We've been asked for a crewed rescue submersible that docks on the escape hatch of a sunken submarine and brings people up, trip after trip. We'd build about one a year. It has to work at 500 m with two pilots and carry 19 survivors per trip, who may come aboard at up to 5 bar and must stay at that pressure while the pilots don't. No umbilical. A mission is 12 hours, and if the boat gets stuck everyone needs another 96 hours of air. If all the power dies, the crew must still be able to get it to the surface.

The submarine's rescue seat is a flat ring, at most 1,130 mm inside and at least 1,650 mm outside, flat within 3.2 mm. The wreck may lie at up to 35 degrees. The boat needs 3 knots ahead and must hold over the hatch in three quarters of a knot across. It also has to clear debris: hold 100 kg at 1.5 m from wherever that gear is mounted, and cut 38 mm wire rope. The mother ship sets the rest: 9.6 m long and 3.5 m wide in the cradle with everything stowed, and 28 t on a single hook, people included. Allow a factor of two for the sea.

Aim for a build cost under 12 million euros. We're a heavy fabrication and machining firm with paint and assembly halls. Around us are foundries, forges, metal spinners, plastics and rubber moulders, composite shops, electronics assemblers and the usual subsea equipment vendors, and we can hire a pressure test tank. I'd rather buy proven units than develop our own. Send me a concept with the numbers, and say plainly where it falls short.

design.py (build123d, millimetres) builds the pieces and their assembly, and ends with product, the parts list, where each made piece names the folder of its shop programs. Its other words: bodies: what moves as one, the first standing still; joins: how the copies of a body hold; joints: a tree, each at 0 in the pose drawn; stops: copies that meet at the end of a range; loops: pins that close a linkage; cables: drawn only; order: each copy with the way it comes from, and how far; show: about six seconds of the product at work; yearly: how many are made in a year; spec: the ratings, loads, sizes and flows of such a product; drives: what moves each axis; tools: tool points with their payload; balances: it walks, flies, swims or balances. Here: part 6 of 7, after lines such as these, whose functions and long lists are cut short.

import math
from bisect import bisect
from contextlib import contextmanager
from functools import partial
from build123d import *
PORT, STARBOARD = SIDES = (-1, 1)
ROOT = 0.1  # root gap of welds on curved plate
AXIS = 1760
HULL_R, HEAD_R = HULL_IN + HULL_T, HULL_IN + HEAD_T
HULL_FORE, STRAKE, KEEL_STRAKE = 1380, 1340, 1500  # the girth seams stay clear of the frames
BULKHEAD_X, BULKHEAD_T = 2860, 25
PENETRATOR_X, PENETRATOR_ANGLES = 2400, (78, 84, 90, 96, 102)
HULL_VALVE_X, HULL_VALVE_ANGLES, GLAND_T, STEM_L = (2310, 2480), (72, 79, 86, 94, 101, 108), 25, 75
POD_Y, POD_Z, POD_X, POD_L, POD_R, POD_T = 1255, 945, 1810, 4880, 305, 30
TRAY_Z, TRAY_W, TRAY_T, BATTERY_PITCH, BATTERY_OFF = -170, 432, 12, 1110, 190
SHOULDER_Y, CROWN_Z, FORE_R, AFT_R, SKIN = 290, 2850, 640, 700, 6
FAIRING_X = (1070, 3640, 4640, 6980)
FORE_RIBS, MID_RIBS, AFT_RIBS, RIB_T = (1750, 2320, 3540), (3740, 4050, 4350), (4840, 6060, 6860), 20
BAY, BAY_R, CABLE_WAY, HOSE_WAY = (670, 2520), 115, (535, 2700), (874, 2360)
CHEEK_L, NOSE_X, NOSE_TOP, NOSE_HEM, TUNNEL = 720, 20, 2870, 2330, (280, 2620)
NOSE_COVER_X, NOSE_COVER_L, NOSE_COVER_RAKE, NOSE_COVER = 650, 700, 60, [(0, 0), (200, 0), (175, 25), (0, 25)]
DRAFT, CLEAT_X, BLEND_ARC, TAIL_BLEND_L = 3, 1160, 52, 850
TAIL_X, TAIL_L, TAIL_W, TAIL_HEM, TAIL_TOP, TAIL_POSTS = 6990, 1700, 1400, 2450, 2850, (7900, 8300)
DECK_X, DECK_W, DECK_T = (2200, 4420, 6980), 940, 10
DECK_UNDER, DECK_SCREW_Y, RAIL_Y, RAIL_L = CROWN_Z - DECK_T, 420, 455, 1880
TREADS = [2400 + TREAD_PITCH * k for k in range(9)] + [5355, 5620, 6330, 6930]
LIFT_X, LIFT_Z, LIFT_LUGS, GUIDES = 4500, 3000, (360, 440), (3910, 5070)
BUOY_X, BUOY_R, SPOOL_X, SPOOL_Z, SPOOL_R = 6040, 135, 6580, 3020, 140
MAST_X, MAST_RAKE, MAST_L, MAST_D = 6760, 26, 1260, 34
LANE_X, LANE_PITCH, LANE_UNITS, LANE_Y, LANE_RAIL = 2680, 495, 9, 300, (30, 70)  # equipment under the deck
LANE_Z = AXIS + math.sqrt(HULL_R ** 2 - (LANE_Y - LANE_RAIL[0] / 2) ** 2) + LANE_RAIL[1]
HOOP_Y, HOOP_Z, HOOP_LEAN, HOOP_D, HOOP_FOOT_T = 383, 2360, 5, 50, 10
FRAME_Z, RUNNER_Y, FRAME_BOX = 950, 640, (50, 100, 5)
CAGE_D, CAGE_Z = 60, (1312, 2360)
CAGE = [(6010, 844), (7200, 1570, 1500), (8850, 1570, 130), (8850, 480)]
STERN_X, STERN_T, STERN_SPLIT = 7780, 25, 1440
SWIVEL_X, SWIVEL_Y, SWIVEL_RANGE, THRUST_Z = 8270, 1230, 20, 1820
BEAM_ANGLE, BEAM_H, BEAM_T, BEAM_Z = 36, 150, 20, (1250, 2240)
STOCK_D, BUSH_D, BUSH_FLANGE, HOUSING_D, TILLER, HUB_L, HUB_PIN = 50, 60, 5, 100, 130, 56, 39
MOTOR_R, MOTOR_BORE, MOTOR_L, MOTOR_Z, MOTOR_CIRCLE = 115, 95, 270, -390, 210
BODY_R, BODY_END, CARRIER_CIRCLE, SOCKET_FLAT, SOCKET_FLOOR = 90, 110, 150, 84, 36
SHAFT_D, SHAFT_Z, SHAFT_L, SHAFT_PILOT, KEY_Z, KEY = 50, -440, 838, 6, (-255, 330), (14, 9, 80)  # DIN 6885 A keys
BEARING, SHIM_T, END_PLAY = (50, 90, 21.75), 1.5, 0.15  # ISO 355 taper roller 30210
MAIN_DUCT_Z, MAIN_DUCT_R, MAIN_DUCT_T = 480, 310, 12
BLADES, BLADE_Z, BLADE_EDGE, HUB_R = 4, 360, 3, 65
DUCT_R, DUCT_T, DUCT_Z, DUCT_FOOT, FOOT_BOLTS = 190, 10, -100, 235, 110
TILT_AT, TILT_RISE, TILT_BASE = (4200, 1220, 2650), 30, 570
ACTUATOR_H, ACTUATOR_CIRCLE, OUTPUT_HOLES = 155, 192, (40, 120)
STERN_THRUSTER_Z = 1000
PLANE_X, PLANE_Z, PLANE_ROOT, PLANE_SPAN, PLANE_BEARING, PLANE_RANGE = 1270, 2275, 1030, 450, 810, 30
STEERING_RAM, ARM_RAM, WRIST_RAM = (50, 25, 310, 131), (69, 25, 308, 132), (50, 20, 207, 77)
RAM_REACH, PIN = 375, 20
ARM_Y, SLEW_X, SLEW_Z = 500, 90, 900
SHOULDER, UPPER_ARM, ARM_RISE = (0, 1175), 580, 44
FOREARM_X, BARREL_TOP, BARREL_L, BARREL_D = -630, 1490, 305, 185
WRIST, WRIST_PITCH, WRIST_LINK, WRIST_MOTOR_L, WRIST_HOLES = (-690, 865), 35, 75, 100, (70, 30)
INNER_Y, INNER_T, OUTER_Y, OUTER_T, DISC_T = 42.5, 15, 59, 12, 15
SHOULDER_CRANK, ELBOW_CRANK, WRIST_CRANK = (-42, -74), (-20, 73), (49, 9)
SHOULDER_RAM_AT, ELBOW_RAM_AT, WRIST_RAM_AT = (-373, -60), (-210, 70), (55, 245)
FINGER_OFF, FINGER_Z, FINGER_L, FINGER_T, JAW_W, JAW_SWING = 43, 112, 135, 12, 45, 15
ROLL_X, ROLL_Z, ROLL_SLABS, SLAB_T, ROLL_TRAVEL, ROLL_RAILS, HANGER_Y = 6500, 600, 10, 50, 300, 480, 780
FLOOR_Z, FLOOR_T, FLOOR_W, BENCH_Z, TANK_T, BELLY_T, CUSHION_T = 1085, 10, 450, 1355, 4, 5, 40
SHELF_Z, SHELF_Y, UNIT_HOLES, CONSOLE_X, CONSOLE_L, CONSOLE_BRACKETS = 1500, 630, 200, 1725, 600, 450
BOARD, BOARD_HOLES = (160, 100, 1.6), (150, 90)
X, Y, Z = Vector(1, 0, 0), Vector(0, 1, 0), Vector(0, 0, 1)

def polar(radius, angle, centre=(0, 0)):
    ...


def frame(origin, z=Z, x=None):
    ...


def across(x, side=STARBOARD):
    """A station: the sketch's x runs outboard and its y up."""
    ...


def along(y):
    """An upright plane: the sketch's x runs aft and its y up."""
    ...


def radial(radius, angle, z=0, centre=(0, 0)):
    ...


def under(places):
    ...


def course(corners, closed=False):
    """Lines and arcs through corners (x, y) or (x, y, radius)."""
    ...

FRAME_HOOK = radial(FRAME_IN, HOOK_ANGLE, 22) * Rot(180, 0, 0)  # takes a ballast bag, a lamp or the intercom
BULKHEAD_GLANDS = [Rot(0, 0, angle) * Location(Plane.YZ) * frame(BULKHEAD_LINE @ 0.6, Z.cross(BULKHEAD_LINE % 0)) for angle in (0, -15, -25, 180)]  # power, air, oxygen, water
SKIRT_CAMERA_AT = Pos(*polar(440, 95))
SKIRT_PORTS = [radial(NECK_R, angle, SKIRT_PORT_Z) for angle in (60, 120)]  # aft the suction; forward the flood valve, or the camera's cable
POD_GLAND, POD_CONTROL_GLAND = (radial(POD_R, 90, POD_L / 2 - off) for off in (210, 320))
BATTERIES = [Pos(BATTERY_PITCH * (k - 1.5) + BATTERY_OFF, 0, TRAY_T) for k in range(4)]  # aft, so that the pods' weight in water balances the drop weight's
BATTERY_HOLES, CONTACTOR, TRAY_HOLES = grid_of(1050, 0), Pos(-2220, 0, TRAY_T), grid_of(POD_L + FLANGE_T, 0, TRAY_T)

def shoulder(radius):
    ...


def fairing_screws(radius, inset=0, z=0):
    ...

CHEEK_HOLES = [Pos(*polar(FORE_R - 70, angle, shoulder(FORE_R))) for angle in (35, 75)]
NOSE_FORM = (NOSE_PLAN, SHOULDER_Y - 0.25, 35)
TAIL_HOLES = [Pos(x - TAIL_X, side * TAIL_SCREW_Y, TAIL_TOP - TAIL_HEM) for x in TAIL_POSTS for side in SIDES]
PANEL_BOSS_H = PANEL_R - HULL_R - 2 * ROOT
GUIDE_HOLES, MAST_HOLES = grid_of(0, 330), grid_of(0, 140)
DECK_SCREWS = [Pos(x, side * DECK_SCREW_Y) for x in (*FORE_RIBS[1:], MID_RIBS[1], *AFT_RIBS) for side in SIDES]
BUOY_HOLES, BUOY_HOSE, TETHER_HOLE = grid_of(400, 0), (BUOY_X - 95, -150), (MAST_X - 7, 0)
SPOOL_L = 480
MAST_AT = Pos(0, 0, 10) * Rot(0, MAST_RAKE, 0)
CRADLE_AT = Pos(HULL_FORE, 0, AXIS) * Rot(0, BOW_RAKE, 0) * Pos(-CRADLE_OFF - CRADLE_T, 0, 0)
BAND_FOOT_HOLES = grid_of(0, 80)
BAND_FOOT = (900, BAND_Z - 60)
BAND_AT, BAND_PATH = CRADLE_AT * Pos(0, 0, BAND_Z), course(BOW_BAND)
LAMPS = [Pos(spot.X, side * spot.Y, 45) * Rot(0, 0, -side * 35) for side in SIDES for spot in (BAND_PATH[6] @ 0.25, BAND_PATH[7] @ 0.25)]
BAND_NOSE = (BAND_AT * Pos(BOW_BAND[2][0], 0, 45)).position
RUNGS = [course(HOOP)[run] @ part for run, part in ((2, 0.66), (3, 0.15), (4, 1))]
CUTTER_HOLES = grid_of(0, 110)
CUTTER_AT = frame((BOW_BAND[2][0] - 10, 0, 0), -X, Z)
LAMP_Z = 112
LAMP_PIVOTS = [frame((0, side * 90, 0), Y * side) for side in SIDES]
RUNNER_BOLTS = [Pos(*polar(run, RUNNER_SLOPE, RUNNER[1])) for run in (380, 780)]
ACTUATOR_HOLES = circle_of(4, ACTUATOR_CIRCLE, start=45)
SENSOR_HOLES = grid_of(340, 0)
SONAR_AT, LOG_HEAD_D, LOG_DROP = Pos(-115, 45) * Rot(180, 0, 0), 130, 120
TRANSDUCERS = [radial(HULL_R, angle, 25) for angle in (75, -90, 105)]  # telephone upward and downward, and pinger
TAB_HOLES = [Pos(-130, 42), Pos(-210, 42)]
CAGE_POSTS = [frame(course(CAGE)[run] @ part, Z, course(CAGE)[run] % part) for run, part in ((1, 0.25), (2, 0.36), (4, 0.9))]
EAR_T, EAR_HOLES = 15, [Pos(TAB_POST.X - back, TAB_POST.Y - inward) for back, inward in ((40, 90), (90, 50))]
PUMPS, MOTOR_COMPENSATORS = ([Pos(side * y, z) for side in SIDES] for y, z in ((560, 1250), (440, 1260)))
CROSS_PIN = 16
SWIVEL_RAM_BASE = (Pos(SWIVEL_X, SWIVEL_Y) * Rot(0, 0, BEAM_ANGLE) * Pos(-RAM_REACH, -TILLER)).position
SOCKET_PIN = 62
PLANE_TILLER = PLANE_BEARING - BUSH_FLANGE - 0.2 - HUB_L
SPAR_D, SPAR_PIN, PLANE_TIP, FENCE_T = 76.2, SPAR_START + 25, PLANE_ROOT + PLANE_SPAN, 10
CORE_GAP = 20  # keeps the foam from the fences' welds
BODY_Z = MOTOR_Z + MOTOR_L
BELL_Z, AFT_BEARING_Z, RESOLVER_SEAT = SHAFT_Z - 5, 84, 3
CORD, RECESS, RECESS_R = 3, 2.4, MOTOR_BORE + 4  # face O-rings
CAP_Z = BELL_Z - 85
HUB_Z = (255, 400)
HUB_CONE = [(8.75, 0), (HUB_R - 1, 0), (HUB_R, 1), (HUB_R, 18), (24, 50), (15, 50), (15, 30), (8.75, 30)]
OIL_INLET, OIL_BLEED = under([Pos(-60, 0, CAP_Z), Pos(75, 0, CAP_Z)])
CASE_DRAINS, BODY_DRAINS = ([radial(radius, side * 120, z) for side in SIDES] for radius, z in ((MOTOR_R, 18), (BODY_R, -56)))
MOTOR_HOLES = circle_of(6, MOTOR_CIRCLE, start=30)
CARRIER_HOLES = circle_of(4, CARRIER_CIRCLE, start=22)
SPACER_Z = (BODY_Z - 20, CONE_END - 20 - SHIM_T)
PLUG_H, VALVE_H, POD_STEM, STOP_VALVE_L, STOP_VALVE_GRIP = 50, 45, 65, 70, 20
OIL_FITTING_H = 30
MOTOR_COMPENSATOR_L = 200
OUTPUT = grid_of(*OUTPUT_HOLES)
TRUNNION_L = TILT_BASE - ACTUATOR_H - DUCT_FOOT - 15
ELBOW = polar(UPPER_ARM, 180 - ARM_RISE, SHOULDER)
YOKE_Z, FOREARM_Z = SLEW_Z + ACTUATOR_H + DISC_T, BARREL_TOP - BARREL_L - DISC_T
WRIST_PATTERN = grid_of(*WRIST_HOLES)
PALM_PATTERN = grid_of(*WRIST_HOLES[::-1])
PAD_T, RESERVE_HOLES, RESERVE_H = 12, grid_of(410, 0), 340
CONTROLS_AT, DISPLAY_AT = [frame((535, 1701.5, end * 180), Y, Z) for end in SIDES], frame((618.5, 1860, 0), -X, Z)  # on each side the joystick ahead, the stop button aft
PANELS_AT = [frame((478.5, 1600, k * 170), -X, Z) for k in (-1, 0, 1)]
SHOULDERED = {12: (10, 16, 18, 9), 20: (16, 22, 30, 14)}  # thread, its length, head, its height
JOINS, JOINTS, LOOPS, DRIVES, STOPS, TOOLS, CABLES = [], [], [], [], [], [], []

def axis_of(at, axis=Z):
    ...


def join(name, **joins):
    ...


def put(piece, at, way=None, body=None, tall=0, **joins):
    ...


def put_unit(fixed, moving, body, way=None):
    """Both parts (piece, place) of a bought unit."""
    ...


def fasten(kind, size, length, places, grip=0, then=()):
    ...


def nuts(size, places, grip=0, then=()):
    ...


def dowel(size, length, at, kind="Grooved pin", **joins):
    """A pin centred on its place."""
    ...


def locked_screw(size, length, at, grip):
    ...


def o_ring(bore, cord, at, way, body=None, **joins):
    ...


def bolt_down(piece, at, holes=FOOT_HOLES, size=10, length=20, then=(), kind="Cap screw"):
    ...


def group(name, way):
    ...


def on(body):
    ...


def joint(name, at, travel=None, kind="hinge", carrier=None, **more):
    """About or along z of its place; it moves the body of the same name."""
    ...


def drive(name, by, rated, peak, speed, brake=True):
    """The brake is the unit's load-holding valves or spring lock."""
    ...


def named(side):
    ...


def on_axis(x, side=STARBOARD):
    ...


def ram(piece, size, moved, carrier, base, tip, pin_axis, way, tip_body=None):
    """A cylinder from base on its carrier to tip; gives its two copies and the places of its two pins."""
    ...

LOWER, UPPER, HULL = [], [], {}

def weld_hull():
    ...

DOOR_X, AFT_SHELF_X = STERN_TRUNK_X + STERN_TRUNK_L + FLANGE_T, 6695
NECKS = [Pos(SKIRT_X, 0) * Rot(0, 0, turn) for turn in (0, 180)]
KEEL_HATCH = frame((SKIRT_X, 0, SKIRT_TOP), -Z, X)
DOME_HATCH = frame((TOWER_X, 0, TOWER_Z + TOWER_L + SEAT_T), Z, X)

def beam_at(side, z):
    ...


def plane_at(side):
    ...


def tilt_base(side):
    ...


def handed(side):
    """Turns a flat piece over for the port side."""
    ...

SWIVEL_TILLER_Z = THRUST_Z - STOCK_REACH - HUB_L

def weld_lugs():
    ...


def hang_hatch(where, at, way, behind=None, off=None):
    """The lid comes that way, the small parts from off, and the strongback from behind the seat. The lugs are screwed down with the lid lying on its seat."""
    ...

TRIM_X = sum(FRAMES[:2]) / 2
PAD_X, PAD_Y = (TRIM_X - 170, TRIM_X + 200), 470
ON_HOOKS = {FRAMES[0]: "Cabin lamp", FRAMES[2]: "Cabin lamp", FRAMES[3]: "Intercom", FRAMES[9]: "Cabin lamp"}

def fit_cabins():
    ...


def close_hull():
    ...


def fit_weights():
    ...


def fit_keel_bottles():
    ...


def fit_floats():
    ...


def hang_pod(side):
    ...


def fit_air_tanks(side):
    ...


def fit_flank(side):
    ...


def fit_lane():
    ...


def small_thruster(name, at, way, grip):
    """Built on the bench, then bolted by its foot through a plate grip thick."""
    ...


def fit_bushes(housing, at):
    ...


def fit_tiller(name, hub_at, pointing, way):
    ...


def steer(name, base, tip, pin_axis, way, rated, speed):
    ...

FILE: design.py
def main_thruster(side):
    swivel, screw = f"{named(side)} swivel", f"{named(side)} main propeller"
    at = frame((SWIVEL_X, side * SWIVEL_Y, THRUST_Z), X, Z)

    def z(place):
        return at * Pos(0, 0, place)

    def key(place):
        put("Shaft key", at * radial(SHAFT_D / 2 - 5.5, 0, place), Z * 100, screw, press=shaft)

    def bearing(place, way, seat, play=0):
        cup, cone = put_unit(("Bearing outer ring", place), ("Bearing inner ring", place * Pos(0, 0, play)), screw, way)
        join(cup, press=seat)
        join(cone, press=shaft)

    for height in BEAM_Z:
        fit_bushes(HULL["swivel", side, height], beam_at(side, height))
    with on(swivel):
        with group(f"{named(side)} main thruster", Y * side * 800):
            shaft = put("Propeller shaft", at, body=screw)
            key(KEY_Z[0])
            motor = put_unit(("Motor stator", z(MOTOR_Z + 20)), ("Motor rotor", at), screw, X * -400)
            case = put("Motor case", z(MOTOR_Z), X * -400, glue=motor[0])
            put("Shaft spacer", z(SPACER_Z[0]), X * 600, screw)
            o_ring(2 * MOTOR_BORE + 2, CORD, z(BODY_Z - RECESS / 2), X * 600)
            body = put("Thruster body", at, X * 600)
            fasten("Cap screw", 8, 40, [z(BODY_Z) * hole for hole in MOTOR_HOLES], 20)
            o_ring(2 * MOTOR_BORE + 2, CORD, z(MOTOR_Z + RECESS / 2), X * -200)
            bell = put("Motor bell", at, X * -200)
            put("Bearing shim", z(SPACER_Z[1]), X * 400, screw)
            bearing(z(AFT_BEARING_Z), X * 400, body, END_PLAY)
            bearing(z(SHAFT_Z + BEARING[2]) * Rot(180, 0, 0), X * -100, bell)
            with on(screw):
                washer = put("Shaft washer", z(SHAFT_Z) * Rot(180, 0, 0), X * -50)
                locked_screw(16, 60, *under([z(SHAFT_Z - SHAFT_PILOT)]), 10)
            resolver = put_unit(("Resolver stator", z(BELL_Z + RESOLVER_SEAT - 10)), ("Resolver rotor", z(SHAFT_Z - RESOLVER_SEAT - 8)), screw, X * -80)
            join(resolver[0], glue=bell)
            join(resolver[1], glue=washer)
            o_ring(2 * MOTOR_BORE + 2, CORD, z(BELL_Z - RECESS / 2), X * -100)
            put("Motor cap", at, X * -100)
            fasten("Cap screw", 8, 160, under([z(CAP_Z) * hole for hole in MOTOR_HOLES]))
            put("Penetrator", z(CAP_Z) * Rot(180, 0, 0), X * -100)
            put("Oil fitting", at * OIL_INLET, X * -100)
            for port in (at * OIL_BLEED, *(z(MOTOR_Z) * drain for drain in CASE_DRAINS), *(at * drain for drain in BODY_DRAINS)):
                put("Oil plug", port, axis_of(port) * 40)
            put("Seal sleeve", at, X * 350, screw)
            o_ring(SHAFT_D - 1, CORD, z(HUB_Z[0] - 2), X * 200, screw)
            o_ring(102, CORD, z(BODY_END - RECESS / 2), X * 350)
            with group(f"{named(side)} main duct", X * 350):
                carrier = put("Seal carrier", at)
                struts = [put("Main strut", at * Rot(0, 0, angle) * along(0), X * 100, weld=carrier) for angle in (0, 90, 180, 270)]
                put("Main duct", z(MAIN_DUCT_Z) * Rot(180, 0, 0), X * 200, weld=struts)
                put("Shaft seal", z(BODY_END + 4), X * -50, press=carrier)
            fasten("Cap screw", 12, 90, [z(BODY_END) * hole for hole in CARRIER_HOLES], 70)
            key(KEY_Z[1])
            with on(screw):
                with group(screw, X * 250):
                    hub = put("Propeller hub", at)
                    for root in (z(BLADE_Z) * Rot(0, 0, 45 + 360 * k / BLADES) for k in range(BLADES)):
                        put(f"{named(side).capitalize()} propeller blade", root, axis_of(root, X) * 300, weld=hub)
                put("Hub cone", z(HUB_Z[1]), X * 100)
                locked_screw(16, 60, z(HUB_Z[1]), HUB_CONE[-1][1])
            for way in (-Z, Z):
                put("Stock sleeve", frame(at.position + way * SOCKET_FLAT, way), way * 50)
        for piece, way in (("Lower stock", -Z), ("Upper stock", Z)):
            line = frame(at.position, way, X)
            put(piece, line, way * 650)
            dowel(CROSS_PIN, 100, line * radial(0, 90, SOCKET_PIN), press=body)
        hub_at = Pos(SWIVEL_X, side * SWIVEL_Y, SWIVEL_TILLER_Z)
        pointing = axis_of(beam_at(side, 0), Y * -side)
        hub = fit_tiller(swivel, hub_at, pointing, Z * -100)
        dowel(CROSS_PIN, 80, hub_at * radial(0, side * 90, HUB_PIN), press=hub)
    joint(swivel, hub_at, [-SWIVEL_RANGE, SWIVEL_RANGE])
    joint(screw, at, carrier=swivel)
    drive(screw, motor, 212, 280, 5400, False)
    level = SWIVEL_TILLER_Z + 10
    steer(swivel, Vector(SWIVEL_RAM_BASE.X, side * SWIVEL_RAM_BASE.Y, level), hub_at.position + Z * 10 + pointing * TILLER, -Z, pointing * 100, 900, 10)


def plane_gear(side):
    name, at = f"{named(side)} plane", plane_at(side)
    fit_bushes(HULL["plane", side], at * Pos(0, 0, PLANE_BEARING))
    hub_at = at * Pos(0, 0, PLANE_TILLER)
    with on(name):
        hub = fit_tiller(name, hub_at, Z, Z * 900)
        put("Plane stock", at, Y * side * 900)
        dowel(CROSS_PIN, 80, hub_at * radial(0, -side * 90, HUB_PIN), press=hub)
    joint(name, frame(hub_at.position, Y), [-PLANE_RANGE, PLANE_RANGE])
    tip = (hub_at * Pos(0, 0, 10)).position + Z * TILLER
    steer(name, tip + X * RAM_REACH, tip, Y * -side, Z * 700, 850, 10)


def fit_plane(side):
    name, at, out = f"{named(side)} plane", plane_at(side), Y * side * 600
    with on(name):
        with group(name, out):
            spar = put("Plane spar", at)
            fence = put("Root fence", at * Pos(0, 0, PLANE_ROOT - FENCE_T), out, weld=spar)
            skin = put("Plane skin", at * Pos(0, 0, PLANE_ROOT), out, weld=fence)
            put("Plane core", at * Pos(0, 0, PLANE_ROOT + CORE_GAP), out, glue=spar)
            put("Tip fence", at * Pos(0, 0, PLANE_TIP), out, weld=skin)
        dowel(CROSS_PIN, 80, at * radial(0, -side * 90, SPAR_PIN), press=spar)


def fit_fairings(side):
    name, base = f"{named(side)} tilt", tilt_base(side)
    out, hand = axis_of(base), named(side).capitalize()
    motor_way = out.cross(X) if side == PORT else -X
    thruster = frame(base.position + out * TILT_BASE, motor_way, -out)
    output = frame(base.position + out * ACTUATOR_H, out, motor_way)
    unit = put_unit(("Rotary actuator", base), ("Rotary output", output), name, out * 800)
    fasten("Hex bolt", 12, 35, [base * hole for hole in ACTUATOR_HOLES], 16)
    with on(name):
        with group(f"{named(side)} trunnion", out * 600):
            trunnion = put("Trunnion", output)
            put("Trunnion plate", output * Pos(0, 0, TRUNNION_L), out * 50, weld=trunnion)
        fasten("Hex bolt", 10, 30, [output * hole for hole in OUTPUT], 15)
    joint(name, base, [0, 90])
    drive(name, unit, 900, 1000, 20)
    wall_at = across(FAIRING_X[0] - RIB_T / 2, side)
    with group(f"{named(side)} bow fairing", Y * side * 1400):
        nose = put(f"{hand} nose", along(side * ROOT))
        put("Tunnel liner", frame((TUNNEL[0], side * (NOSE_FORM[1] - SKIN), TUNNEL[1]), Y * -side), Y * -side * 300, glue=nose)
        cheek = put("Bow cheek", frame((FAIRING_X[0], side * SHOULDER_Y, CROWN_Z - FORE_R), Z if side == PORT else Y, -X), Y * side * 100, glue=nose)
        put("Nose cover", across(NOSE_COVER_X, side) * Pos(ROOT, NOSE_TOP + 2 * ROOT) * Rot(0, 0, -DRAFT), Z * 50, glue=nose)
        put("Cheek wall", wall_at, X * 100, glue=cheek)
    fasten("Button screw", 10, 40, [frame((wall_at * hole).position, X) for hole in CHEEK_HOLES], 1.5 * RIB_T)
    station = across(0, side)
    fore = put(f"{hand} fore fairing", station, Y * side * 1200)
    put("Fairlead", across(CLEAT_X, side), Z * 300, glue=fore)
    put(f"{hand} fairing blend", across(FAIRING_X[1], side), out * 600, glue=fore)
    with group(f"{named(side)} mid fairing", out * 1200):
        middle = put(f"{hand} mid fairing", station)
        put("Fairing step", across(FAIRING_X[1] + 12, side), X * -50, glue=middle)
    put(f"{hand} aft fairing", station, out * 1200)
    for radius, ribs in ((FORE_R, FORE_RIBS), (AFT_R, MID_RIBS[::2] + AFT_RIBS)):
        fasten("Button screw", 10, 20, [across(x, side) * hole for x in ribs for hole in fairing_screws(radius)])
    with on(name):
        small_thruster(f"{named(side)} side", thruster, out * 600, 15)


def fit_deck():
    top = Pos(0, 0, CROWN_Z)
    for piece, start, end, rail_x in (("Fore deck", *DECK_X[:2], 2370), ("Aft deck", *DECK_X[1:], 5090)):
        with group(piece.lower(), Z * 600 if end < LIFT_X else [Z * 10, X * 170, Z * 600]):
            plate = put(piece, top)
            for side in SIDES:
                blocks = [put("Rail block", top * Pos(rail_x + x, side * RAIL_Y), Z * 100, weld=plate) for x in ((60, 625) if end < LIFT_X else (130,)) + (RAIL_L - 45,)]
                put("Deck rail", across(rail_x) * Pos(side * RAIL_Y, CROWN_Z + 30), X * 2000, weld=blocks)
            if start < SPOOL_X < end:
                chocks = [put("Tube chock", along(side * 150) * Pos(SPOOL_X, SPOOL_Z), Z * 100, weld=plate) for side in SIDES]
                put("Tether tube", along(SPOOL_L / 2) * Pos(SPOOL_X, SPOOL_Z), Z * 100, weld=chocks)
            for x in TREADS:
                if start < x < end:
                    put("Deck tread", top * Pos(x, 0), Z * 400, glue=plate)
    fasten("Button screw", 10, 40, [top * at for at in DECK_SCREWS[2:]])
    for x in GUIDES:
        put("Lift guide", across(x) * Pos(0, CROWN_Z), Z * 500)
        fasten("Cap screw", 10, 20, [top * Pos(x, 0) * hole for hole in GUIDE_HOLES], 6)
    bolt_down("Buoy latch", top * Pos(BUOY_X, 0), BUOY_HOLES)
    put("Emergency buoy", top * Pos(BUOY_X + 50, 0, 70), Z * 500)
    foot_at = top * Pos(MAST_X, 0)
    with group("mast", Z * 500):
        foot = put("Mast foot", foot_at)
        mast = put("Mast", foot_at * MAST_AT, Z * 50, weld=foot)
        put("Mast float", foot_at * MAST_AT * Pos(0, 0, MAST_L - 250), axis_of(MAST_AT) * 300, glue=mast)
    fasten("Button screw", 10, 20, [foot_at * hole for hole in MAST_HOLES], 10)
    with group("tail cover", [Z * 410, X * 2000]):
        cover = put("Tail cover", Pos(TAIL_X, 0, TAIL_HEM))
        for side in SIDES:
            put(f"{named(side).capitalize()} tail blend", across(FAIRING_X[3] + 2, side) * Pos(*shoulder(AFT_R)) * Rot(0, 0, DRAFT), Y * side * 100, glue=cover)
    fasten("Button screw", 10, 20, [Pos(TAIL_X, 0, TAIL_HEM) * hole for hole in TAIL_HOLES])


def fit_cage(side):
    tabs = [beam_at(side, z) * handed(side) for z in (BEAM_Z[0] + BEAM_H + 6, BEAM_Z[1] - 6)]
    with group(f"{named(side)} cage", axis_of(handed(side), course(CAGE)[0] % 0) * 600):
        lower = put("Cage rail", Pos(0, 0, CAGE_Z[0]) * handed(side))
        posts = [put("Cage post", Pos(0, 0, sum(CAGE_Z) / 2) * handed(side) * spot, Z * 1100, weld=lower) for spot in CAGE_POSTS]
        put("Cage rail", Pos(0, 0, CAGE_Z[1]) * handed(side), Z * 100, weld=posts)
        for tab, way in zip(tabs, (1, -1)):
            put("Cage ear", Pos(0, 0, -way * (6 + EAR_T / 2)) * tab * Pos(0, 0, -EAR_T / 2), Y * -side * 200, weld=posts[1])
    for tab, way in zip(tabs, (Z, -Z)):
        put("Cage tab", tab, [way * 60, X * -200, Y * side * 900])
        fasten("Hex bolt", 12, 35, [frame((tab * hole).position, way) for hole in TAB_HOLES + EAR_HOLES], 6)

def fit_bow_guard():
    feet = [CRADLE_AT * across(-6, side) * Pos(*BAND_FOOT) for side in SIDES]
    lift = HOOP_D / 2 * math.sin(math.radians(HOOP_LEAN))
    planes = [Pos(0, side * HOOP_Y, HOOP_Z + lift) * Rot(-side * HOOP_LEAN, 0, 0) * along(0) for side in SIDES]
    with group("bow guard", [Vector(-100, 0, 55), X * -2600]):
        band = put("Bow band", BAND_AT)
        hoops = []
        for side, foot, plane, screw in zip(SIDES, feet, planes, DECK_SCREWS):
            put("Band foot", foot, Z * -300, weld=band)
            seat = put("Hoop block", Pos(BAND_NOSE + Y * side * HOOP_Y), Z * 100, weld=band)
            hoops.append(put("Bow hoop", plane, Z * 1100, weld=seat))
            put("Hoop foot", Pos(0, 0, CROWN_Z) * screw, X * 200, weld=hoops[-1])
        for piece, place in zip(("Lower rung", "Upper rung", "Top rung"), RUNGS):
            spot = (planes[0] * Pos(place)).position
            put(piece, along(0) * Pos(spot.X, spot.Z), Z * 500, weld=hoops)
        put("Rope cutter", BAND_AT * CUTTER_AT, X * -100)
        fasten("Hex bolt", 12, 45, under([BAND_AT * CUTTER_AT * hole for hole in CUTTER_HOLES]), 20)
    fasten("Hex bolt", 16, 55, [frame((foot * hole).position, axis_of(CRADLE_AT, -X)) for foot in feet for hole in BAND_FOOT_HOLES], 6)
    fasten("Button screw", 10, 40, [Pos(0, 0, CROWN_Z) * at for at in DECK_SCREWS[:2]], HOOP_FOOT_T)
    for at in (BAND_AT * lamp for lamp in LAMPS):
        put("Lamp yoke", at * across(0), axis_of(at) * 300)
        fasten("Button screw", 10, 20, [at], 6)
        aim = at * Pos(0, 0, LAMP_Z) * Rot(0, -115, 0)
        put_unit(("Lamp body", aim), ("Lamp lens", aim), "hull", axis_of(at) * 300)
        for pivot in LAMP_PIVOTS:
            put("Lamp knob", aim * pivot * Pos(0, 0, 6), [axis_of(aim * pivot) * 22, axis_of(at, -X) * 300])


SHELVES = [Pos(x, y, FRAME_Z + FRAME_BOX[1] / 2) for x, y in ((430, -540), (680, 512))]


def fit_bow_frame():
    top = FRAME_Z + FRAME_BOX[1] / 2
    with group("lower bow frame", Vector(-600, 0, -1200)):
        bumper = put("Bumper", Pos(0, 0, FRAME_Z))
        runners = [put("Runner", along(side * RUNNER_Y), Z * 300, weld=bumper) for side in SIDES]
        for side, runner in zip(SIDES, runners):
            for bolt in RUNNER_BOLTS:
                put("Crush sleeve", along(side * RUNNER_Y) * bolt * Pos(0, 0, -FRAME_BOX[0] / 2), Y * side * 100, weld=runner)
        put("Arm shelf", Pos(SLEW_X, ARM_Y, SLEW_Z), Z * -100, weld=[bumper, runners[1]])
        brace = put("Arm brace", along(RUNNER_Y) * Pos(0, top), Z * 200, weld=runners[1])
        put("Arm guard", along(RUNNER_Y + 10), Y * 100, weld=brace)
        for shelf, runner in zip(SHELVES, runners):
            put("Sensor shelf", shelf, Z * 200, weld=runner)
        for shelf, piece in zip(SHELVES, ("Camera", "Doppler log")):
            put(piece, shelf * Pos(0, 0, 12), Z * 200)
            fasten("Cap screw", 10, 20, [shelf * hole for hole in SENSOR_HOLES], 22)
        put("Sonar", SHELVES[0] * SONAR_AT, Z * -200)
    for side in SIDES:
        fasten("Hex bolt", 20, 70, [frame((along(side * RUNNER_Y) * at).position, Y * side) for at in RUNNER_BOLTS], FRAME_BOX[0] / 2)


def link(cheek, at, offset, disc, way):
    return [put(cheek, at * Pos(0, 0, side * offset), way, weld=disc) for side in SIDES]


def bush_link(at, cheeks):
    for cheek, face in zip(cheeks, (at, at * Rot(180, 0, 0))):
        put("Arm bush", face * Pos(0, 0, -INNER_Y - INNER_T / 2), axis_of(face) * -60, press=cheek)


def pivot_bolt(at, size=PIN, length=2 * OUTER_Y + OUTER_T):
    fasten("Pivot screw", size, length, [at], length / 2)
    nuts(SHOULDERED[size][0], under([at]), length / 2)


def build_arm():
    side_view = along(ARM_Y)
    base, yoke_at = Pos(SLEW_X, ARM_Y, SLEW_Z), Pos(SLEW_X, ARM_Y, SLEW_Z + ACTUATOR_H)
    shoulder_at, elbow_at, wrist_pin = (side_view * Pos(*spot) for spot in (SHOULDER, ELBOW, WRIST))
    upper_at, wrist_at = shoulder_at * Rot(0, 0, -ARM_RISE), wrist_pin * Rot(0, 0, -WRIST_PITCH)
    barrel = frame((FOREARM_X, ARM_Y, BARREL_TOP), -Z, X)
    roll = barrel * Pos(0, 0, BARREL_L) * Rot(0, 0, 90)
    hand = wrist_at * frame((0, -WRIST_LINK, 0), -Y, X)
    palm_at, ahead = hand * Pos(0, 0, 12 + WRIST_MOTOR_L), axis_of(hand) * 200

    def fit_ram(name, piece, size, carrier, barrel_end, tip_body, rod_end, cheeks, way, *rating):
        """Pins the rod; gives the place of the barrel's pin. Rated is the lifting torque at the worse end of the range, peak that in its middle."""
        unit, pins = ram(piece, size, name, carrier, barrel_end.position, rod_end.position, -Y, way, tip_body)
        with on(tip_body):
            dowel(PIN, 2 * INNER_Y + INNER_T, pins[1], "Parallel pin", press=cheeks)
        drive(name, unit, *rating)
        return pins[0]

    for name, carrier, at, travel in (("slew", "hull", base, [-60, 60]), ("shoulder", "slew", frame(shoulder_at.position, Y), [-59, 31]), ("elbow", "shoulder", frame(elbow_at.position, Y), [-5, 115]),
                                      ("forearm roll", "elbow", barrel, [-135, 135]), ("wrist pitch", "forearm roll", frame(wrist_pin.position, Y), [-75, 25]), ("wrist roll", "wrist pitch", hand, None)):
        joint(name, at, travel, carrier=carrier)
    with group("manipulator", [Z * 120, X * -1200]):
        drive("slew", put_unit(("Rotary actuator", base), ("Rotary output", yoke_at), "slew"), 900, 1000, 30)
        with on("slew"):
            with group("yoke", Z * 50):
                yoke = link("Yoke cheek", shoulder_at, INNER_Y, put("Yoke disc", yoke_at), Z * 200)
                bush_link(shoulder_at, yoke)
            fasten("Cap screw", 10, 30, [yoke_at * hole for hole in OUTPUT], DISC_T)
        with on("shoulder"):
            for side in SIDES:
                put("Upper arm plate", upper_at * Pos(0, 0, side * OUTER_Y), Y * -side * 100)
            pivot_bolt(shoulder_at)
        with on("elbow"), group("elbow", Z * 300):
            elbow = link("Elbow cheek", elbow_at, INNER_Y, put("Barrel disc", barrel * Pos(0, 0, -DISC_T)), Z * 250)
            bush_link(elbow_at, elbow)
            drive("forearm roll", put_unit(("Forearm actuator", barrel), ("Forearm output", roll), "forearm roll", Z * -50), 1100, 1200, 45)
            fasten("Cap screw", 10, 30, under([barrel * hole for hole in OUTPUT]), DISC_T)
        with on("shoulder"):
            pivot_bolt(elbow_at)
        with on("forearm roll"):
            with group("forearm", Z * -400):
                link("Forearm plate", wrist_pin, OUTER_Y, put("Barrel disc", roll), Z * -400)
            fasten("Cap screw", 10, 30, [roll * hole for hole in OUTPUT], DISC_T)
        with on("wrist pitch"), group("hand", ahead):
            wrist = link("Wrist cheek", wrist_at, INNER_Y, put("Wrist disc", hand), -ahead)
            bush_link(wrist_at, wrist)
            drive("wrist roll", put_unit(("Wrist motor", hand * Pos(0, 0, 12)), ("Wrist output", palm_at), "wrist roll", ahead), 170, 200, 180)
            fasten("Cap screw", 8, 25, under([hand * hole for hole in WRIST_PATTERN]))
            with on("wrist roll"):
                build_jaw(palm_at, ahead)
            ram_pin = fit_ram("wrist pitch", "Wrist ram", WRIST_RAM, "forearm roll", wrist_pin * Pos(*WRIST_RAM_AT), "wrist pitch", wrist_at * Pos(*WRIST_CRANK), wrist, X * 150, 510, 930, 45)
        with on("forearm roll"):
            pivot_bolt(wrist_pin)
            pivot_bolt(ram_pin)
        with on("shoulder"):
            pivot_bolt(fit_ram("shoulder", "Arm ram", ARM_RAM, "shoulder", upper_at * Pos(*SHOULDER_RAM_AT), "slew", shoulder_at * Pos(*SHOULDER_CRANK), yoke, Vector(-100, 0, -700), 3350, 4800, 30))
            pivot_bolt(fit_ram("elbow", "Arm ram", ARM_RAM, "shoulder", upper_at * Pos(*ELBOW_RAM_AT), "elbow", elbow_at * Pos(*ELBOW_CRANK), elbow, Vector(200, 0, 400), 1700, 3500, 30))
    for hole in ACTUATOR_HOLES:
        fasten("Hex bolt", 12, 35, [base * hole], 16, [Y * -200, Z * -500] if hole.position.Y < 0 else [Y * 30, Z * 500, Y * 900])


def build_jaw(at, ahead):
    pivots = [at * frame((side * FINGER_OFF, 0, FINGER_Z), Y * -side, X * side) for side in SIDES]
    with group("palm", ahead):
        palm = put("Palm", at)
        for pivot in pivots:
            link("Palm post", pivot, JAW_W / 2 - 5, palm, ahead)
    fasten("Cap screw", 8, 25, [at * hole for hole in PALM_PATTERN], 12)
    fork = at * Pos(0, 0, FINGER_Z)
    unit = put_unit(("Jaw cylinder", at * Pos(0, 0, 12)), ("Jaw rod", fork), "jaw", ahead)
    stroke = round(FINGER_OFF * math.tan(math.radians(JAW_SWING)), 1)
    joint("jaw", fork, [-stroke, stroke], "slide")
    drive("jaw", unit, 16000, 20000, 15)
    for name, pivot in zip(("outer finger", "inner finger"), pivots):
        with on(name), group(name, ahead):
            finger = put("Finger", pivot * Pos(0, 0, 0.2))
            put("Finger spacer", pivot * Pos(0, 0, 0.2 - FINGER_T), axis_of(pivot) * -30, weld=finger)
        pivot_bolt(pivot, 12, JAW_W)
        joint(name, pivot, [-JAW_SWING, JAW_SWING])
        LOOPS.append({"between": [name, "jaw"], "type": "slot", "at": fork.position, "axis": axis_of(pivot), "along": axis_of(at, X)})
    with on("jaw"):
        dowel(10, JAW_W, fork * Rot(90, 0, 0), "Parallel pin", press=unit[1])
    TOOLS.append({"on": palm, "at": (fork * Pos(0, 0, 100)).position, "payload_kg": 100})


def build():
    weld_hull()
    weld_lugs()
    fit_cabins()
    close_hull()
    fit_weights()
    fit_keel_bottles()
    fit_floats()
    fit_lane()
    fit_bow_frame()
    small_thruster("bow", frame((TUNNEL[0], 0, TUNNEL[1]), -Y, X), X * -700, STERN_T)
    small_thruster("stern", frame((STERN_X + STERN_T / 2 + DUCT_FOOT, 0, STERN_THRUSTER_Z), Y, -X), Z * -1300, STERN_T)
    for side, pump, compensator in zip(SIDES, PUMPS, MOTOR_COMPENSATORS):
        bolt_down("Motor compensator", across(STERN_X + STERN_T / 2) * compensator * Rot(0, 0, 90), length=30, then=[X * 400, Z * -900])
        bolt_down("Ballast pump", across(STERN_X - STERN_T / 2) * pump * Rot(180, 0, 90), length=30)
        fit_flank(side)
        fit_air_tanks(side)
        main_thruster(side)
        plane_gear(side)
        hang_pod(side)
        fit_fairings(side)
    fit_deck()
    fit_bow_guard()
    hang_hatch("dome", DOME_HATCH, [Z * 150, X * -150, Z * 700])
    for side in SIDES:
        fit_plane(side)
        fit_cage(side)
    build_arm()


build()


# Cables and hoses. Their corners are given for the starboard side; a twin hose is drawn as one.

HOSE, POWER, SIGNAL = "black rubber", "#d9661f plastic", "#30343a plastic"
FORE_BOX, ARM_VALVES, GENERAL_VALVES, THRUSTER_VALVES, COMPRESSOR, AFT_BOX = (LANE_X + k * LANE_PITCH for k in (0, 1, 2, 3, 5, 7))
BOARD_TOP, RESERVE_TOP = SHELF_Z + 13 + BOARD[2], BENCH_Z + PAD_T + RESERVE_H
ARM_HOSE_SAG = 190
BREAKERS, MIDDLE_PANEL, GAS_PANEL = range(3)
TERMINALS = [(0, 0)] + [polar(14, 60 * k) for k in range(6)] + [polar(27, 15 + 30 * k) for k in range(12)]
FREE_TERMINALS = {(panel, side): iter(TERMINALS) for panel in (BREAKERS, MIDDLE_PANEL, GAS_PANEL) for side in SIDES}


def terminal(panel, side):
    """From the next free terminal on a panel's back, out through its grommet."""
    x, z = next(FREE_TERMINALS[panel, side])
    at = PANELS_AT[panel].position
    return [(CONSOLE_X + at.Z + x, y, at.Y + z) for y in (at.X - 4, 570)]


def cable(diameter, finish, side, *corners):
    """A name among the corners says which body carries those after it. Corners are rounded to five diameters where there is room."""
    body, spots = "hull", []
    for corner in corners:
        if isinstance(corner, str):
            body = corner
        else:
            x, y, z = corner
            spots.append((body, Vector(x, side * y, z)))
    through = []
    for k, ((first, a), (second, b)) in enumerate(zip(spots, spots[1:])):
        heading, ease = (b - a).normalized(), min(5 * diameter, (b - a).length / 2)
        start, end = a + heading * ease * (k > 0), b - heading * ease * (k < len(spots) - 2)
        through += [[first, start, heading], [second, end, heading]][:1 + ((end - start).length > 1)]
    CABLES.append({"d": diameter, "finish": finish, "through": through})


def hose_and_sensor(diameter, side, beside_port, start, *corners):
    """A twin hose from a valve pack, and strapped to it the cable of the unit's position sensor."""
    cable(diameter, HOSE, side, start, *corners)
    run = [corner if isinstance(corner, str) else Vector(corner) + (6, 5, 5) for corner in corners[:-1]]
    cable(5, SIGNAL, side, Vector(start) + X * 10, *run, Vector(corners[-1]) + beside_port * 15)


def hose_and_drain(side, beside_port, start, *corners):
    """A twin hose to a piston motor, and strapped to it the case drain, which ends in the valve pack's compensated oil."""
    cable(16, HOSE, side, start, *corners)
    run = [corner if isinstance(corner, str) else Vector(corner) + (-7, 7, 7) for corner in corners[:-2]]
    cable(8, HOSE, side, Vector(start) - X * 14, *run, *[Vector(corner) + beside_port * 20 for corner in corners[-2:]])


def from_lane(x, slot, to, off=32):
    """Out of the side of a unit under the deck, then along the ribs' cable way in one of its eight places."""
    y, z = polar(off, 45 * slot, CABLE_WAY)
    return [(x, 260, z + 50), (x, 380, z + 50), (x, y, z), (to, y, z)]


def round_hull(x, start, end, radius=905):
    count = math.ceil(abs(end - start) / 15)
    return [(x, *polar(radius, start + (end - start) * k / count, (0, AXIS))) for k in range(count + 1)]


def spots_on(at, *places):
    return [(at * Pos(*place)).position for place in places]


def wire_side(side):
    hand, outlet = named(side), POD_X + POD_L / 2 + POD_GLAND.position.Z
    cable(26, POWER, side, *from_lane(AFT_BOX + 120, 4, 6960), *round_hull(6960, 48, 0), (6800, 1050, 1560), (outlet, POD_Y, 1520), (outlet, POD_Y, POD_Z + POD_R + GLAND_T + PLUG_H))
    tray = Pos(POD_X + POD_L / 2, POD_Y, POD_Z + TRAY_Z)
    for pole in SIDES:
        for k, battery in enumerate(BATTERIES):
            y = pole * (130 - 25 * k)
            cable(10, POWER, side, *spots_on(tray * battery, (400, y, 300), (400, y, 360)), *spots_on(tray * CONTACTOR, (0, y, 360), (0, y, 200)))
        cable(11, POWER, side, *spots_on(tray * CONTACTOR, (-30, pole * 20, 200), (-30, pole * 20, 353)), *[(outlet, POD_Y + pole * 6, POD_Z + POD_R - z) for z in (110, POD_STEM - GLAND_T)])
    control = POD_X + POD_L / 2 + POD_CONTROL_GLAND.position.Z
    for k, battery in enumerate(BATTERIES):
        y = 118 - 25 * k
        cable(5, SIGNAL, side, *spots_on(tray * battery, (350, y, 300), (350, y, 335)), *spots_on(tray * CONTACTOR, (40, y, 335), (40, y, 200)))
    cable(8, SIGNAL, side, *spots_on(tray * CONTACTOR, (40, 0, 200), (40, 0, 375)), *[(control, POD_Y, POD_Z + POD_R - z) for z in (88, POD_STEM - GLAND_T)])
    cable(12, SIGNAL, side, *from_lane(AFT_BOX + 95, 3, 6930), *round_hull(6930, 48, 0, 925), (6760, 1050, 1560), (control, POD_Y, 1500), (control, POD_Y, POD_Z + POD_R + GLAND_T + PLUG_H))
    for start, end, radius in ((140, 180, 100), (-145, -230, BAY_R - 10)):
        cable(8, SIGNAL, side, (AFT_BOX + start, 260, 2675), (AFT_BOX + start, 400, 2675), (AFT_BOX + end, *polar(radius, 150, BAY)))
    thruster = frame((SWIVEL_X, SWIVEL_Y, THRUST_Z), X, Z)
    for x, y in (polar(5, phase) for phase in (0, 120, 240)):
        cable(7, POWER, side, f"{hand} swivel", *spots_on(thruster, (12, y, CAP_Z + 28 - x / 2), (68 + x, y, CAP_Z + 35 - x), (68 + x, y, MOTOR_Z + 20)))
    cable(4, SIGNAL, side, f"{hand} swivel", *spots_on(thruster, (-12, 0, CAP_Z + 28), (-44, 0, CAP_Z + 35), (-44, 0, BELL_Z + RESOLVER_SEAT - 10)))
    cable(22, POWER, side, (AFT_BOX + 70, 260, 2690), (AFT_BOX + 70, 400, 2690), (AFT_BOX + 110, *polar(100, 150, BAY)))
    cable(20, POWER, side, (AFT_BOX - 125, 260, 2690), (AFT_BOX - 125, 400, 2690), (AFT_BOX - 170, *polar(BAY_R - 10, 150, BAY)))
    cable(24, POWER, side, (6450, *polar(100, -38, BAY)), (6560, *HOSE_WAY), (7090, *HOSE_WAY), (7130, 1030, 1640), (7370, 1200, 1640), f"{hand} swivel",
          (7500, SWIVEL_Y, THRUST_Z), (SWIVEL_X + CAP_Z - PLUG_H, SWIVEL_Y, THRUST_Z))
    cable(22, HOSE, side, *from_lane(THRUSTER_VALVES + 120, 6, 5000), (5200, *polar(BAY_R, 125, BAY)))
    cable(22, HOSE, side, *from_lane(THRUSTER_VALVES + 90, 2, 5120), (5320, *polar(BAY_R, 125, BAY)))
    cable(10, HOSE, side, *from_lane(THRUSTER_VALVES + 60, 7, 4400), (4480, *polar(100, 125, BAY)))
    cable(10, HOSE, side, *from_lane(AFT_BOX - 40, 7, 4790), (4700, *polar(100, 125, BAY)))
    for k, (fore, aft) in enumerate(((FORE_BOX, ARM_VALVES), (ARM_VALVES, GENERAL_VALVES), (GENERAL_VALVES, THRUSTER_VALVES))):
        for diameter, y in ((10, 140), (22, 40), (22, 90))[:3 if k else 1]:
            cable(diameter, HOSE, side, (fore + 150, y, LANE_Z + 90), (aft - 150, y, LANE_Z + 90))
        y, low = 190 + 20 * k, LANE_Z - 20
        cable(14, SIGNAL, side, *[(x, y, z) for x, z in ((FORE_BOX + 150, low + 110), (FORE_BOX + 230, low + 110), *[(FORE_BOX + 260, low), (aft - 260, low)] * (k > 0), (aft - 230, low + 110), (aft - 150, low + 110))])
    cable(10, HOSE, side, *spots_on(across(STERN_X + STERN_T / 2) * MOTOR_COMPENSATORS[1], (0, 0, MOTOR_COMPENSATOR_L), (0, 0, MOTOR_COMPENSATOR_L + 60)), (8050, 560, 1110), (7760, 1060, 1110),
          (7350, 1130, 1290), f"{hand} swivel", *spots_on(thruster * OIL_INLET, (0, 0, 140), (0, 0, OIL_FITTING_H)))
    cable(12, POWER, side, *from_lane(FORE_BOX + 110, 4, AFT_BOX), *from_lane(AFT_BOX, 4, 0)[1::-1])
    ram_at = SWIVEL_RAM_BASE + axis_of(beam_at(STARBOARD, 0), X) * 90
    stern = [(7600, 900, 1700), (7740, 1030, 1500), (7790, 1030, 1250)]
    hose_and_sensor(12, side, axis_of(beam_at(STARBOARD, 0), X), *from_lane(GENERAL_VALVES + 120, 0, 7020), (7085, 668, 2450), (7350, 740, 2200), *stern,
          f"{hand} swivel barrel", (ram_at.X - 80, ram_at.Y + 110, 1199), (ram_at.X - 15, ram_at.Y + 20, 1199))
    cable(14, HOSE, side, *from_lane(GENERAL_VALVES + 100, 1, 7050), (7105, 660, 2450), (7400, 700, 2180), (7600, 800, 1700), (7680, 850, 1250), (7680, 730, 1250))
    hose_and_sensor(12, side, X, *from_lane(GENERAL_VALVES - 90, 0, 1560), (1560, 740, 2540), f"{hand} plane barrel", (1560, PLANE_TILLER + 10, PLANE_Z + TILLER + 25))
    base = tilt_base(STARBOARD)
    hose_and_sensor(10, side, axis_of(base), (THRUSTER_VALVES + 35, 260, 2690), (THRUSTER_VALVES + 35, 420, 2690), *spots_on(base, (0, -170, 70), (0, -80, 70)))
    motor = (-1, 0) if side == STARBOARD else (0, -1)
    hose_and_drain(side, axis_of(base, Vector(*motor)) * -1, (THRUSTER_VALVES - 40, 260, 2690), (THRUSTER_VALVES - 40, 420, 2690), *spots_on(base, (-70, -130, 130), (-68, -68, 185), (-41, -41, 205), (-41, -41, 280)),
          f"{hand} tilt", *spots_on(base, *[(motor[0] * out, motor[1] * out, z) for out, z in ((130, 300), (290, 400), (290, TILT_BASE - 50))]))
    for k, lamp in enumerate(LAMPS[2:]):
        y, z = CABLE_WAY[0] + 12, CABLE_WAY[1] - 6 + 12 * k
        cable(8, SIGNAL, side, *from_lane(FORE_BOX - 110 + 20 * k, 1 + k, 1500), (1200, y, z), (980, y, z), (800, 600, 2300), (700, 620, 2130),
              *spots_on(BAND_AT * lamp, (106, 0, -110), (106, 0, LAMP_Z - 26)))
    for k, angle in enumerate(PENETRATOR_ANGLES[:2]):
        outside, inside = from_penetrator(angle)
        cable(14, SIGNAL, side, *outside)
        cable(12, SIGNAL, side, *inside, *(terminal(BREAKERS, side)[::-1] if k else [(CONSOLE_X + 90, 720, BOARD_TOP)]))
    cable(8, POWER, side, (PAD_X[0] - 100, 520, RESERVE_TOP), (PAD_X[0] - 100, 520, RESERVE_TOP + 70), (2080, 660, RESERVE_TOP), (CONSOLE_X + 150, 680, 1620), *terminal(BREAKERS, side)[::-1])
    cable(6, POWER, side, *terminal(BREAKERS, side), *terminal(MIDDLE_PANEL, side)[::-1])
    for x in (CONSOLE_X - 150, CONSOLE_X + 30):
        cable(6, POWER, side, *terminal(BREAKERS, side), (x, 680, 1580), (x, 680, BOARD_TOP))
    cable(10, SIGNAL, side, *[(CONSOLE_X + x, 720, z) for x, z in ((-90, BOARD_TOP), (-90, 1620), (60, 1620), (60, BOARD_TOP))])
    cable(6, POWER, side, *terminal(BREAKERS, side), (CONSOLE_X - 40, 690, 1650), (CONSOLE_X, 690, 1860), (CONSOLE_X, 618.5, 1860))
    for x, z in zip((CONSOLE_X + at.position.Z for at in CONTROLS_AT), (1701.5, 1654.5)):
        cable(5, SIGNAL, side, (x, 535, z), (x, 535, 1600), ((x + CONSOLE_X) / 2, 655, 1580), ((x + CONSOLE_X) / 2, 655, BOARD_TOP))
    cable(6, SIGNAL, side, (CONSOLE_X, 618.5, 1860), (CONSOLE_X, 670, 1860), (CONSOLE_X + 40, 670, 1600), (CONSOLE_X + 40, 670, BOARD_TOP))


def down_the_bow(x, slot, at, z, off=32):
    """From under the deck, down the hull ahead of the side panels, and forward beside the runner."""
    return [*from_lane(x, slot, at, off), *round_hull(at, 46, -38), (1250, 700, z + 20), (880, 680, z)]


def through_bow_rib(x, slot, y, z):
    return [*from_lane(x, slot, 1500), (1200, y, z), (980, y, z)]


def down_to_keel(x):
    return [*round_hull(x, 56, -56, HULL_R + 12), (x + 120, 480, 880)]


def wire_arm():
    """Seven twin hoses, with a loop beside the runner for the arm's swing. Those of the wrist and the jaw go on through the forearm actuator's union, and the jaw's through the wrist motor's."""
    for k in range(7):
        y, z = ARM_Y + 102 + 9 * (k % 4), 1010 + 9 * k
        up = ["slew", (-10, y, 1130 + 9 * (k > 3)), "shoulder", (-90, y - 20, 1270 + 12 * (k > 3)), (-330, y - 20, 1500 + 12 * (k > 3))]
        forearm = radial(BARREL_D / 2, 90, BARREL_TOP - 30 * k, (FOREARM_X, ARM_Y))
        branch = ([(20, 630, 1030), (50, 570, 1000)],
                  [*up[:2], (-120, y, 1130), "shoulder barrel", (-321, y - 30, 1227), (-321, ARM_Y, 1239), (-267, ARM_Y, 1294)],
                  [*up[:4], (-60, y - 25, 1480), "elbow barrel", (-105, ARM_Y, 1520), (-157, ARM_Y, 1462)],
                  [*up, "elbow", (-480, y, 1560), *spots_on(forearm, (50, 0, 10 * k), (0, 0, 0))])[min(k, 3)]
        loop = [(x, 690, z - sag) for x, sags in ((420 - 9 * k, (0, ARM_HOSE_SAG)), (160 + 9 * k, (ARM_HOSE_SAG, 0))) for sag in sags]
        cable(8, HOSE, STARBOARD, *down_the_bow(ARM_VALVES + 20 * k, k, 1390 + 10 * k, z, 10), *loop, (20, 690, z), *branch)
    hand = along(ARM_Y) * Pos(*WRIST) * Rot(0, 0, -WRIST_PITCH) * frame((0, -WRIST_LINK, 0), -Y, X)
    for y, port in ((0, None), (9, 35), (-9, 65)):
        branch = [(-890, ARM_Y + y, 1090), (-890, ARM_Y + y, 950), "wrist pitch", *spots_on(hand, (-85, -y, -60), (-85, -y, port - 20), (-52.5, 0, port))] if port else ["wrist pitch barrel", (-710, ARM_Y, 1060), (-663, ARM_Y, 1040)]
        cable(8, HOSE, STARBOARD, "forearm roll", *[(FOREARM_X + x, ARM_Y + y, FOREARM_Z + z) for x, z in ((0, DISC_T), (0, -18), (-60, -35))], *branch)
    cable(6, HOSE, STARBOARD, "wrist roll", *spots_on(hand * Pos(0, 0, 12 + WRIST_MOTOR_L), (0, -50, -14), (0, -85, -14), (0, -85, 45), (0, -24, 45)))


def to_port(corners):
    return [(x, -y, z) for x, y, z in corners[::-1]]


def across_cabin(diameter, finish, lane, starboard, port):
    """From one console to the other, round the fore end of the pilots' floor."""
    x = CONSOLE_X - 340 - 10 * lane
    way = [(x, 570 + 10 * lane, 1600), (x - 30, 500, 1330), (x - 30, 250, 1070)]
    cable(diameter, finish, STARBOARD, *starboard, *way, *to_port(port + way))


def from_penetrator(angle):
    """The ways from its outer plug to the fore junction box, and from its inner plug to the console."""
    inner, lower, tip, above = ((PENETRATOR_X, *polar(r, angle, (0, AXIS))) for r in (HULL_R + GLAND_T - STEM_L, 700, HULL_R + GLAND_T + PLUG_H, HULL_R + 145))
    return [tip, above, (FORE_BOX - 150, *above[1:])], [inner, lower, (2330, 500, 2180), (2100, 690, 1750), (CONSOLE_X + 90, 720, 1680)]


def wire_controls():
    """The stop loop runs from the port breakers through both stop buttons to the middle penetrator; the data bus runs from both displays to it."""
    outside, inside = from_penetrator(PENETRATOR_ANGLES[2])
    cable(12, SIGNAL, STARBOARD, *outside)
    cable(12, SIGNAL, STARBOARD, *from_lane(FORE_BOX + 85, 0, AFT_BOX - 20, 0), *from_lane(AFT_BOX - 20, 0, 0, 0)[1::-1])
    first, second = ([(CONSOLE_X + CONTROLS_AT[1].position.Z + off, y, z) for y, z in ((535, 1654.5), (535, 1630), (660, 1630))] for off in (-6, 6))
    display = [(CONSOLE_X + 6, y, z) for y, z in ((618.5, 1860), (680, 1860), (680, 1690))]
    cable(5, SIGNAL, PORT, *terminal(BREAKERS, PORT), *first[::-1])
    across_cabin(5, SIGNAL, 1, first, second)
    cable(5, SIGNAL, STARBOARD, *[Vector(spot) + X * 6 for spot in inside[:-1]], *second[::-1])
    cable(5, SIGNAL, STARBOARD, *inside, *display[1::-1])
    across_cabin(5, SIGNAL, 2, display, display)


def wire_the_rest():
    for side, x, y in ((PORT, 500, 625), (STARBOARD, 600, 597)):
        cable(8, SIGNAL, side, *down_the_bow(FORE_BOX - 60, 3, 1470, 1060), (x, 690, 1060), (x, y, 1060))
    sonar = (SHELVES[0] * SONAR_AT * Pos(0, 0, 108)).position
    cable(8, SIGNAL, PORT, *down_the_bow(FORE_BOX - 30, 4, 1458, 1060)[:-1], (680, 700, 1030), (640, 700, sonar.Z - 20), (580, 590, sonar.Z - 20), (500, -sonar.Y, sonar.Z), (sonar.X + 45, -sonar.Y, sonar.Z))
    hose_and_drain(PORT, X, *through_bow_rib(THRUSTER_VALVES - 10, 5, 525, 2688), (800, 480, 2350), (520, 400, 2160), (300, 400, 2170), (280, 420, 2560), (280, 336, 2610))
    cable(10, HOSE, PORT, *through_bow_rib(GENERAL_VALVES - 60, 6, 541, 2682), (820, 520, 2350), (520, 440, 2140), (200, 250, 2180),
          *spots_on(BAND_AT * CUTTER_AT, (-110, 0, -60), (-110, 0, 30), (-50, 0, 30)))
    hose_and_drain(STARBOARD, X, *from_lane(THRUSTER_VALVES + 80, 7, 6990), (7060, 650, 2420), (7300, 780, 2200), (7560, 940, 1700), (7700, 900, 1060), (7900, 560, 1000),
          (STERN_X + STERN_T / 2 + DUCT_FOOT, 460, 1000), (STERN_X + STERN_T / 2 + DUCT_FOOT, 338, 1000))
    hose_and_sensor(12, PORT, Y, *from_lane(GENERAL_VALVES + 30, 7, 6910), *round_hull(6910, 46, -50), (6900, 650, 830), (ROLL_X, 700, 830), (ROLL_X, 700, ROLL_Z + 40))
    skirt_gland = NECKS[1] * SKIRT_PORTS[0]
    cable(8, SIGNAL, PORT, *from_lane(FORE_BOX + 60, 3, 3780), *down_to_keel(3780), *[(x, -y, z) for x, y, z in spots_on(skirt_gland, (0, 0, 150), (0, 0, GLAND_T + PLUG_H))])
    cable(8, SIGNAL, STARBOARD, *spots_on(skirt_gland, (0, 0, GLAND_T - STEM_L), (0, 0, -100)), *spots_on(KEEL_HATCH * SKIRT_CAMERA_AT, (-90, 0, 40), (-40, 0, 40)))
    for at, run in zip(TRANSDUCERS, ([(1480, 400, 2680)], [*round_hull(1485, 46, -38), (1485, 690, 1120), (1485, 690, 900), (1500, 200, 830)])):
        cable(6, SIGNAL, STARBOARD, *from_lane(FORE_BOX - 10, 5, 1485), *run, *spots_on(on_axis(HULL_FORE) * at, (85, 0, PANEL_BOSS_H + 30), (40, 0, PANEL_BOSS_H + 30)))
    link = [(PAD_X[0] + 100, y, z) for y, z in ((400, RESERVE_TOP), (400, RESERVE_TOP + 50), (270, RESERVE_TOP + 50))] + [(2285, 270, 1330), (2285, 200, FLOOR_Z + FLOOR_T + 5)]
    cable(8, POWER, STARBOARD, *link, *to_port(link))
    across_cabin(8, POWER, 0, terminal(BREAKERS, STARBOARD), terminal(BREAKERS, PORT))
    way_aft = on_axis(BULKHEAD_X) * BULKHEAD_GLANDS[0]
    for side, k, corners in ((PORT, 0, [(2500, 660, 1600), (TRIM_X + 200, 650, 1560), (TRIM_X + 200, 590, 1560)]), (STARBOARD, 0, [(2500, 660, 1600), (TRIM_X + 200, 620, 1560), (TRIM_X + 200, 525, 1560)]),
                             (STARBOARD, 1, [(2495, 660, 1500), (2495, 240, 1400), (2430, -40, 1330), (2430, -40, FLOOR_Z + FLOOR_T + 160)]), (PORT, 1, [(2500, 640, 2000), (2750, 300, 2380), *spots_on(way_aft, (0, 0, -120), (0, 0, -32))])):
        cable(6, POWER, side, *terminal(BREAKERS, side), (CONSOLE_X + 150, 700 + 10 * k, 1580), (2100, 660 + 10 * k, 1600), *corners)
    cable(6, POWER, PORT, *spots_on(way_aft, (0, 0, 50), (0, 0, 120)), (3300, 100, 2470), (6400, 100, 2470), (AFT_SHELF_X, 560, 2200), (AFT_SHELF_X, SHELF_Y, 1980), (AFT_SHELF_X, SHELF_Y, SHELF_Z + 380))
    for x, piece in ON_HOOKS.items():
        feed = [*terminal(BREAKERS, PORT), (CONSOLE_X + 150, 720, 1640), (2100, 660, 1900)] if x < BULKHEAD_X else [*spots_on(way_aft, (0, 0, PLUG_H), (0, 0, 120)), (3200, 120, 2465), (x - 120, 120, 2465)]
        cable(4, POWER, PORT, *feed, *[(hook.X, -hook.Y, hook.Z) for hook in spots_on(on_axis(x, PORT) * FRAME_HOOK, (100, 0, 25), (60 if piece == "Intercom" else 35, 0, 25))])
    cable(5, "#9fb3bd plastic", STARBOARD, (AFT_BOX + 150, 0, 2780), (AFT_BOX + 190, 0, 2780), (AFT_BOX + 230, 0, 2824),
          *spots_on(Pos(MAST_X, 0, CROWN_Z) * MAST_AT, (0, 0, -40), (0, 0, MAST_L + 300), (60, 0, MAST_L + 550)))


OXYGEN_LINE, AIR_LINE, SEA_LINE, POD_LINE, BLOW_LINE, FLOOD_LINE = range(6)  # to port, the sea line's valve serves the drop weight and the flood line's the buoy
STOP_VALVE_END = HULL_R + GLAND_T - STEM_L + STOP_VALVE_GRIP - STOP_VALVE_L


def hull_valve(line, *radii):
    return [(HULL_VALVE_X[line < 3], *polar(radius, HULL_VALVE_ANGLES[line % 3], (0, AXIS))) for radius in radii]


def from_stop_valve(line):
    return hull_valve(line, STOP_VALVE_END, 690)


def from_hull_valve(line, to):
    """Over the valves outboard of it, then aft between the equipment rail and the ribs."""
    y, z = ((360, 2600), (345, 2625), (329, 2605), (368, 2620), (362, 2642), (336, 2650))[line]
    tip, above = hull_valve(line, HULL_R + GLAND_T + VALVE_H, 1000 + 20 * (line % 3))
    return [tip, above, (tip[0] + 45, y, above[2]), (tip[0] + 140, y, z), (to, y, z)]
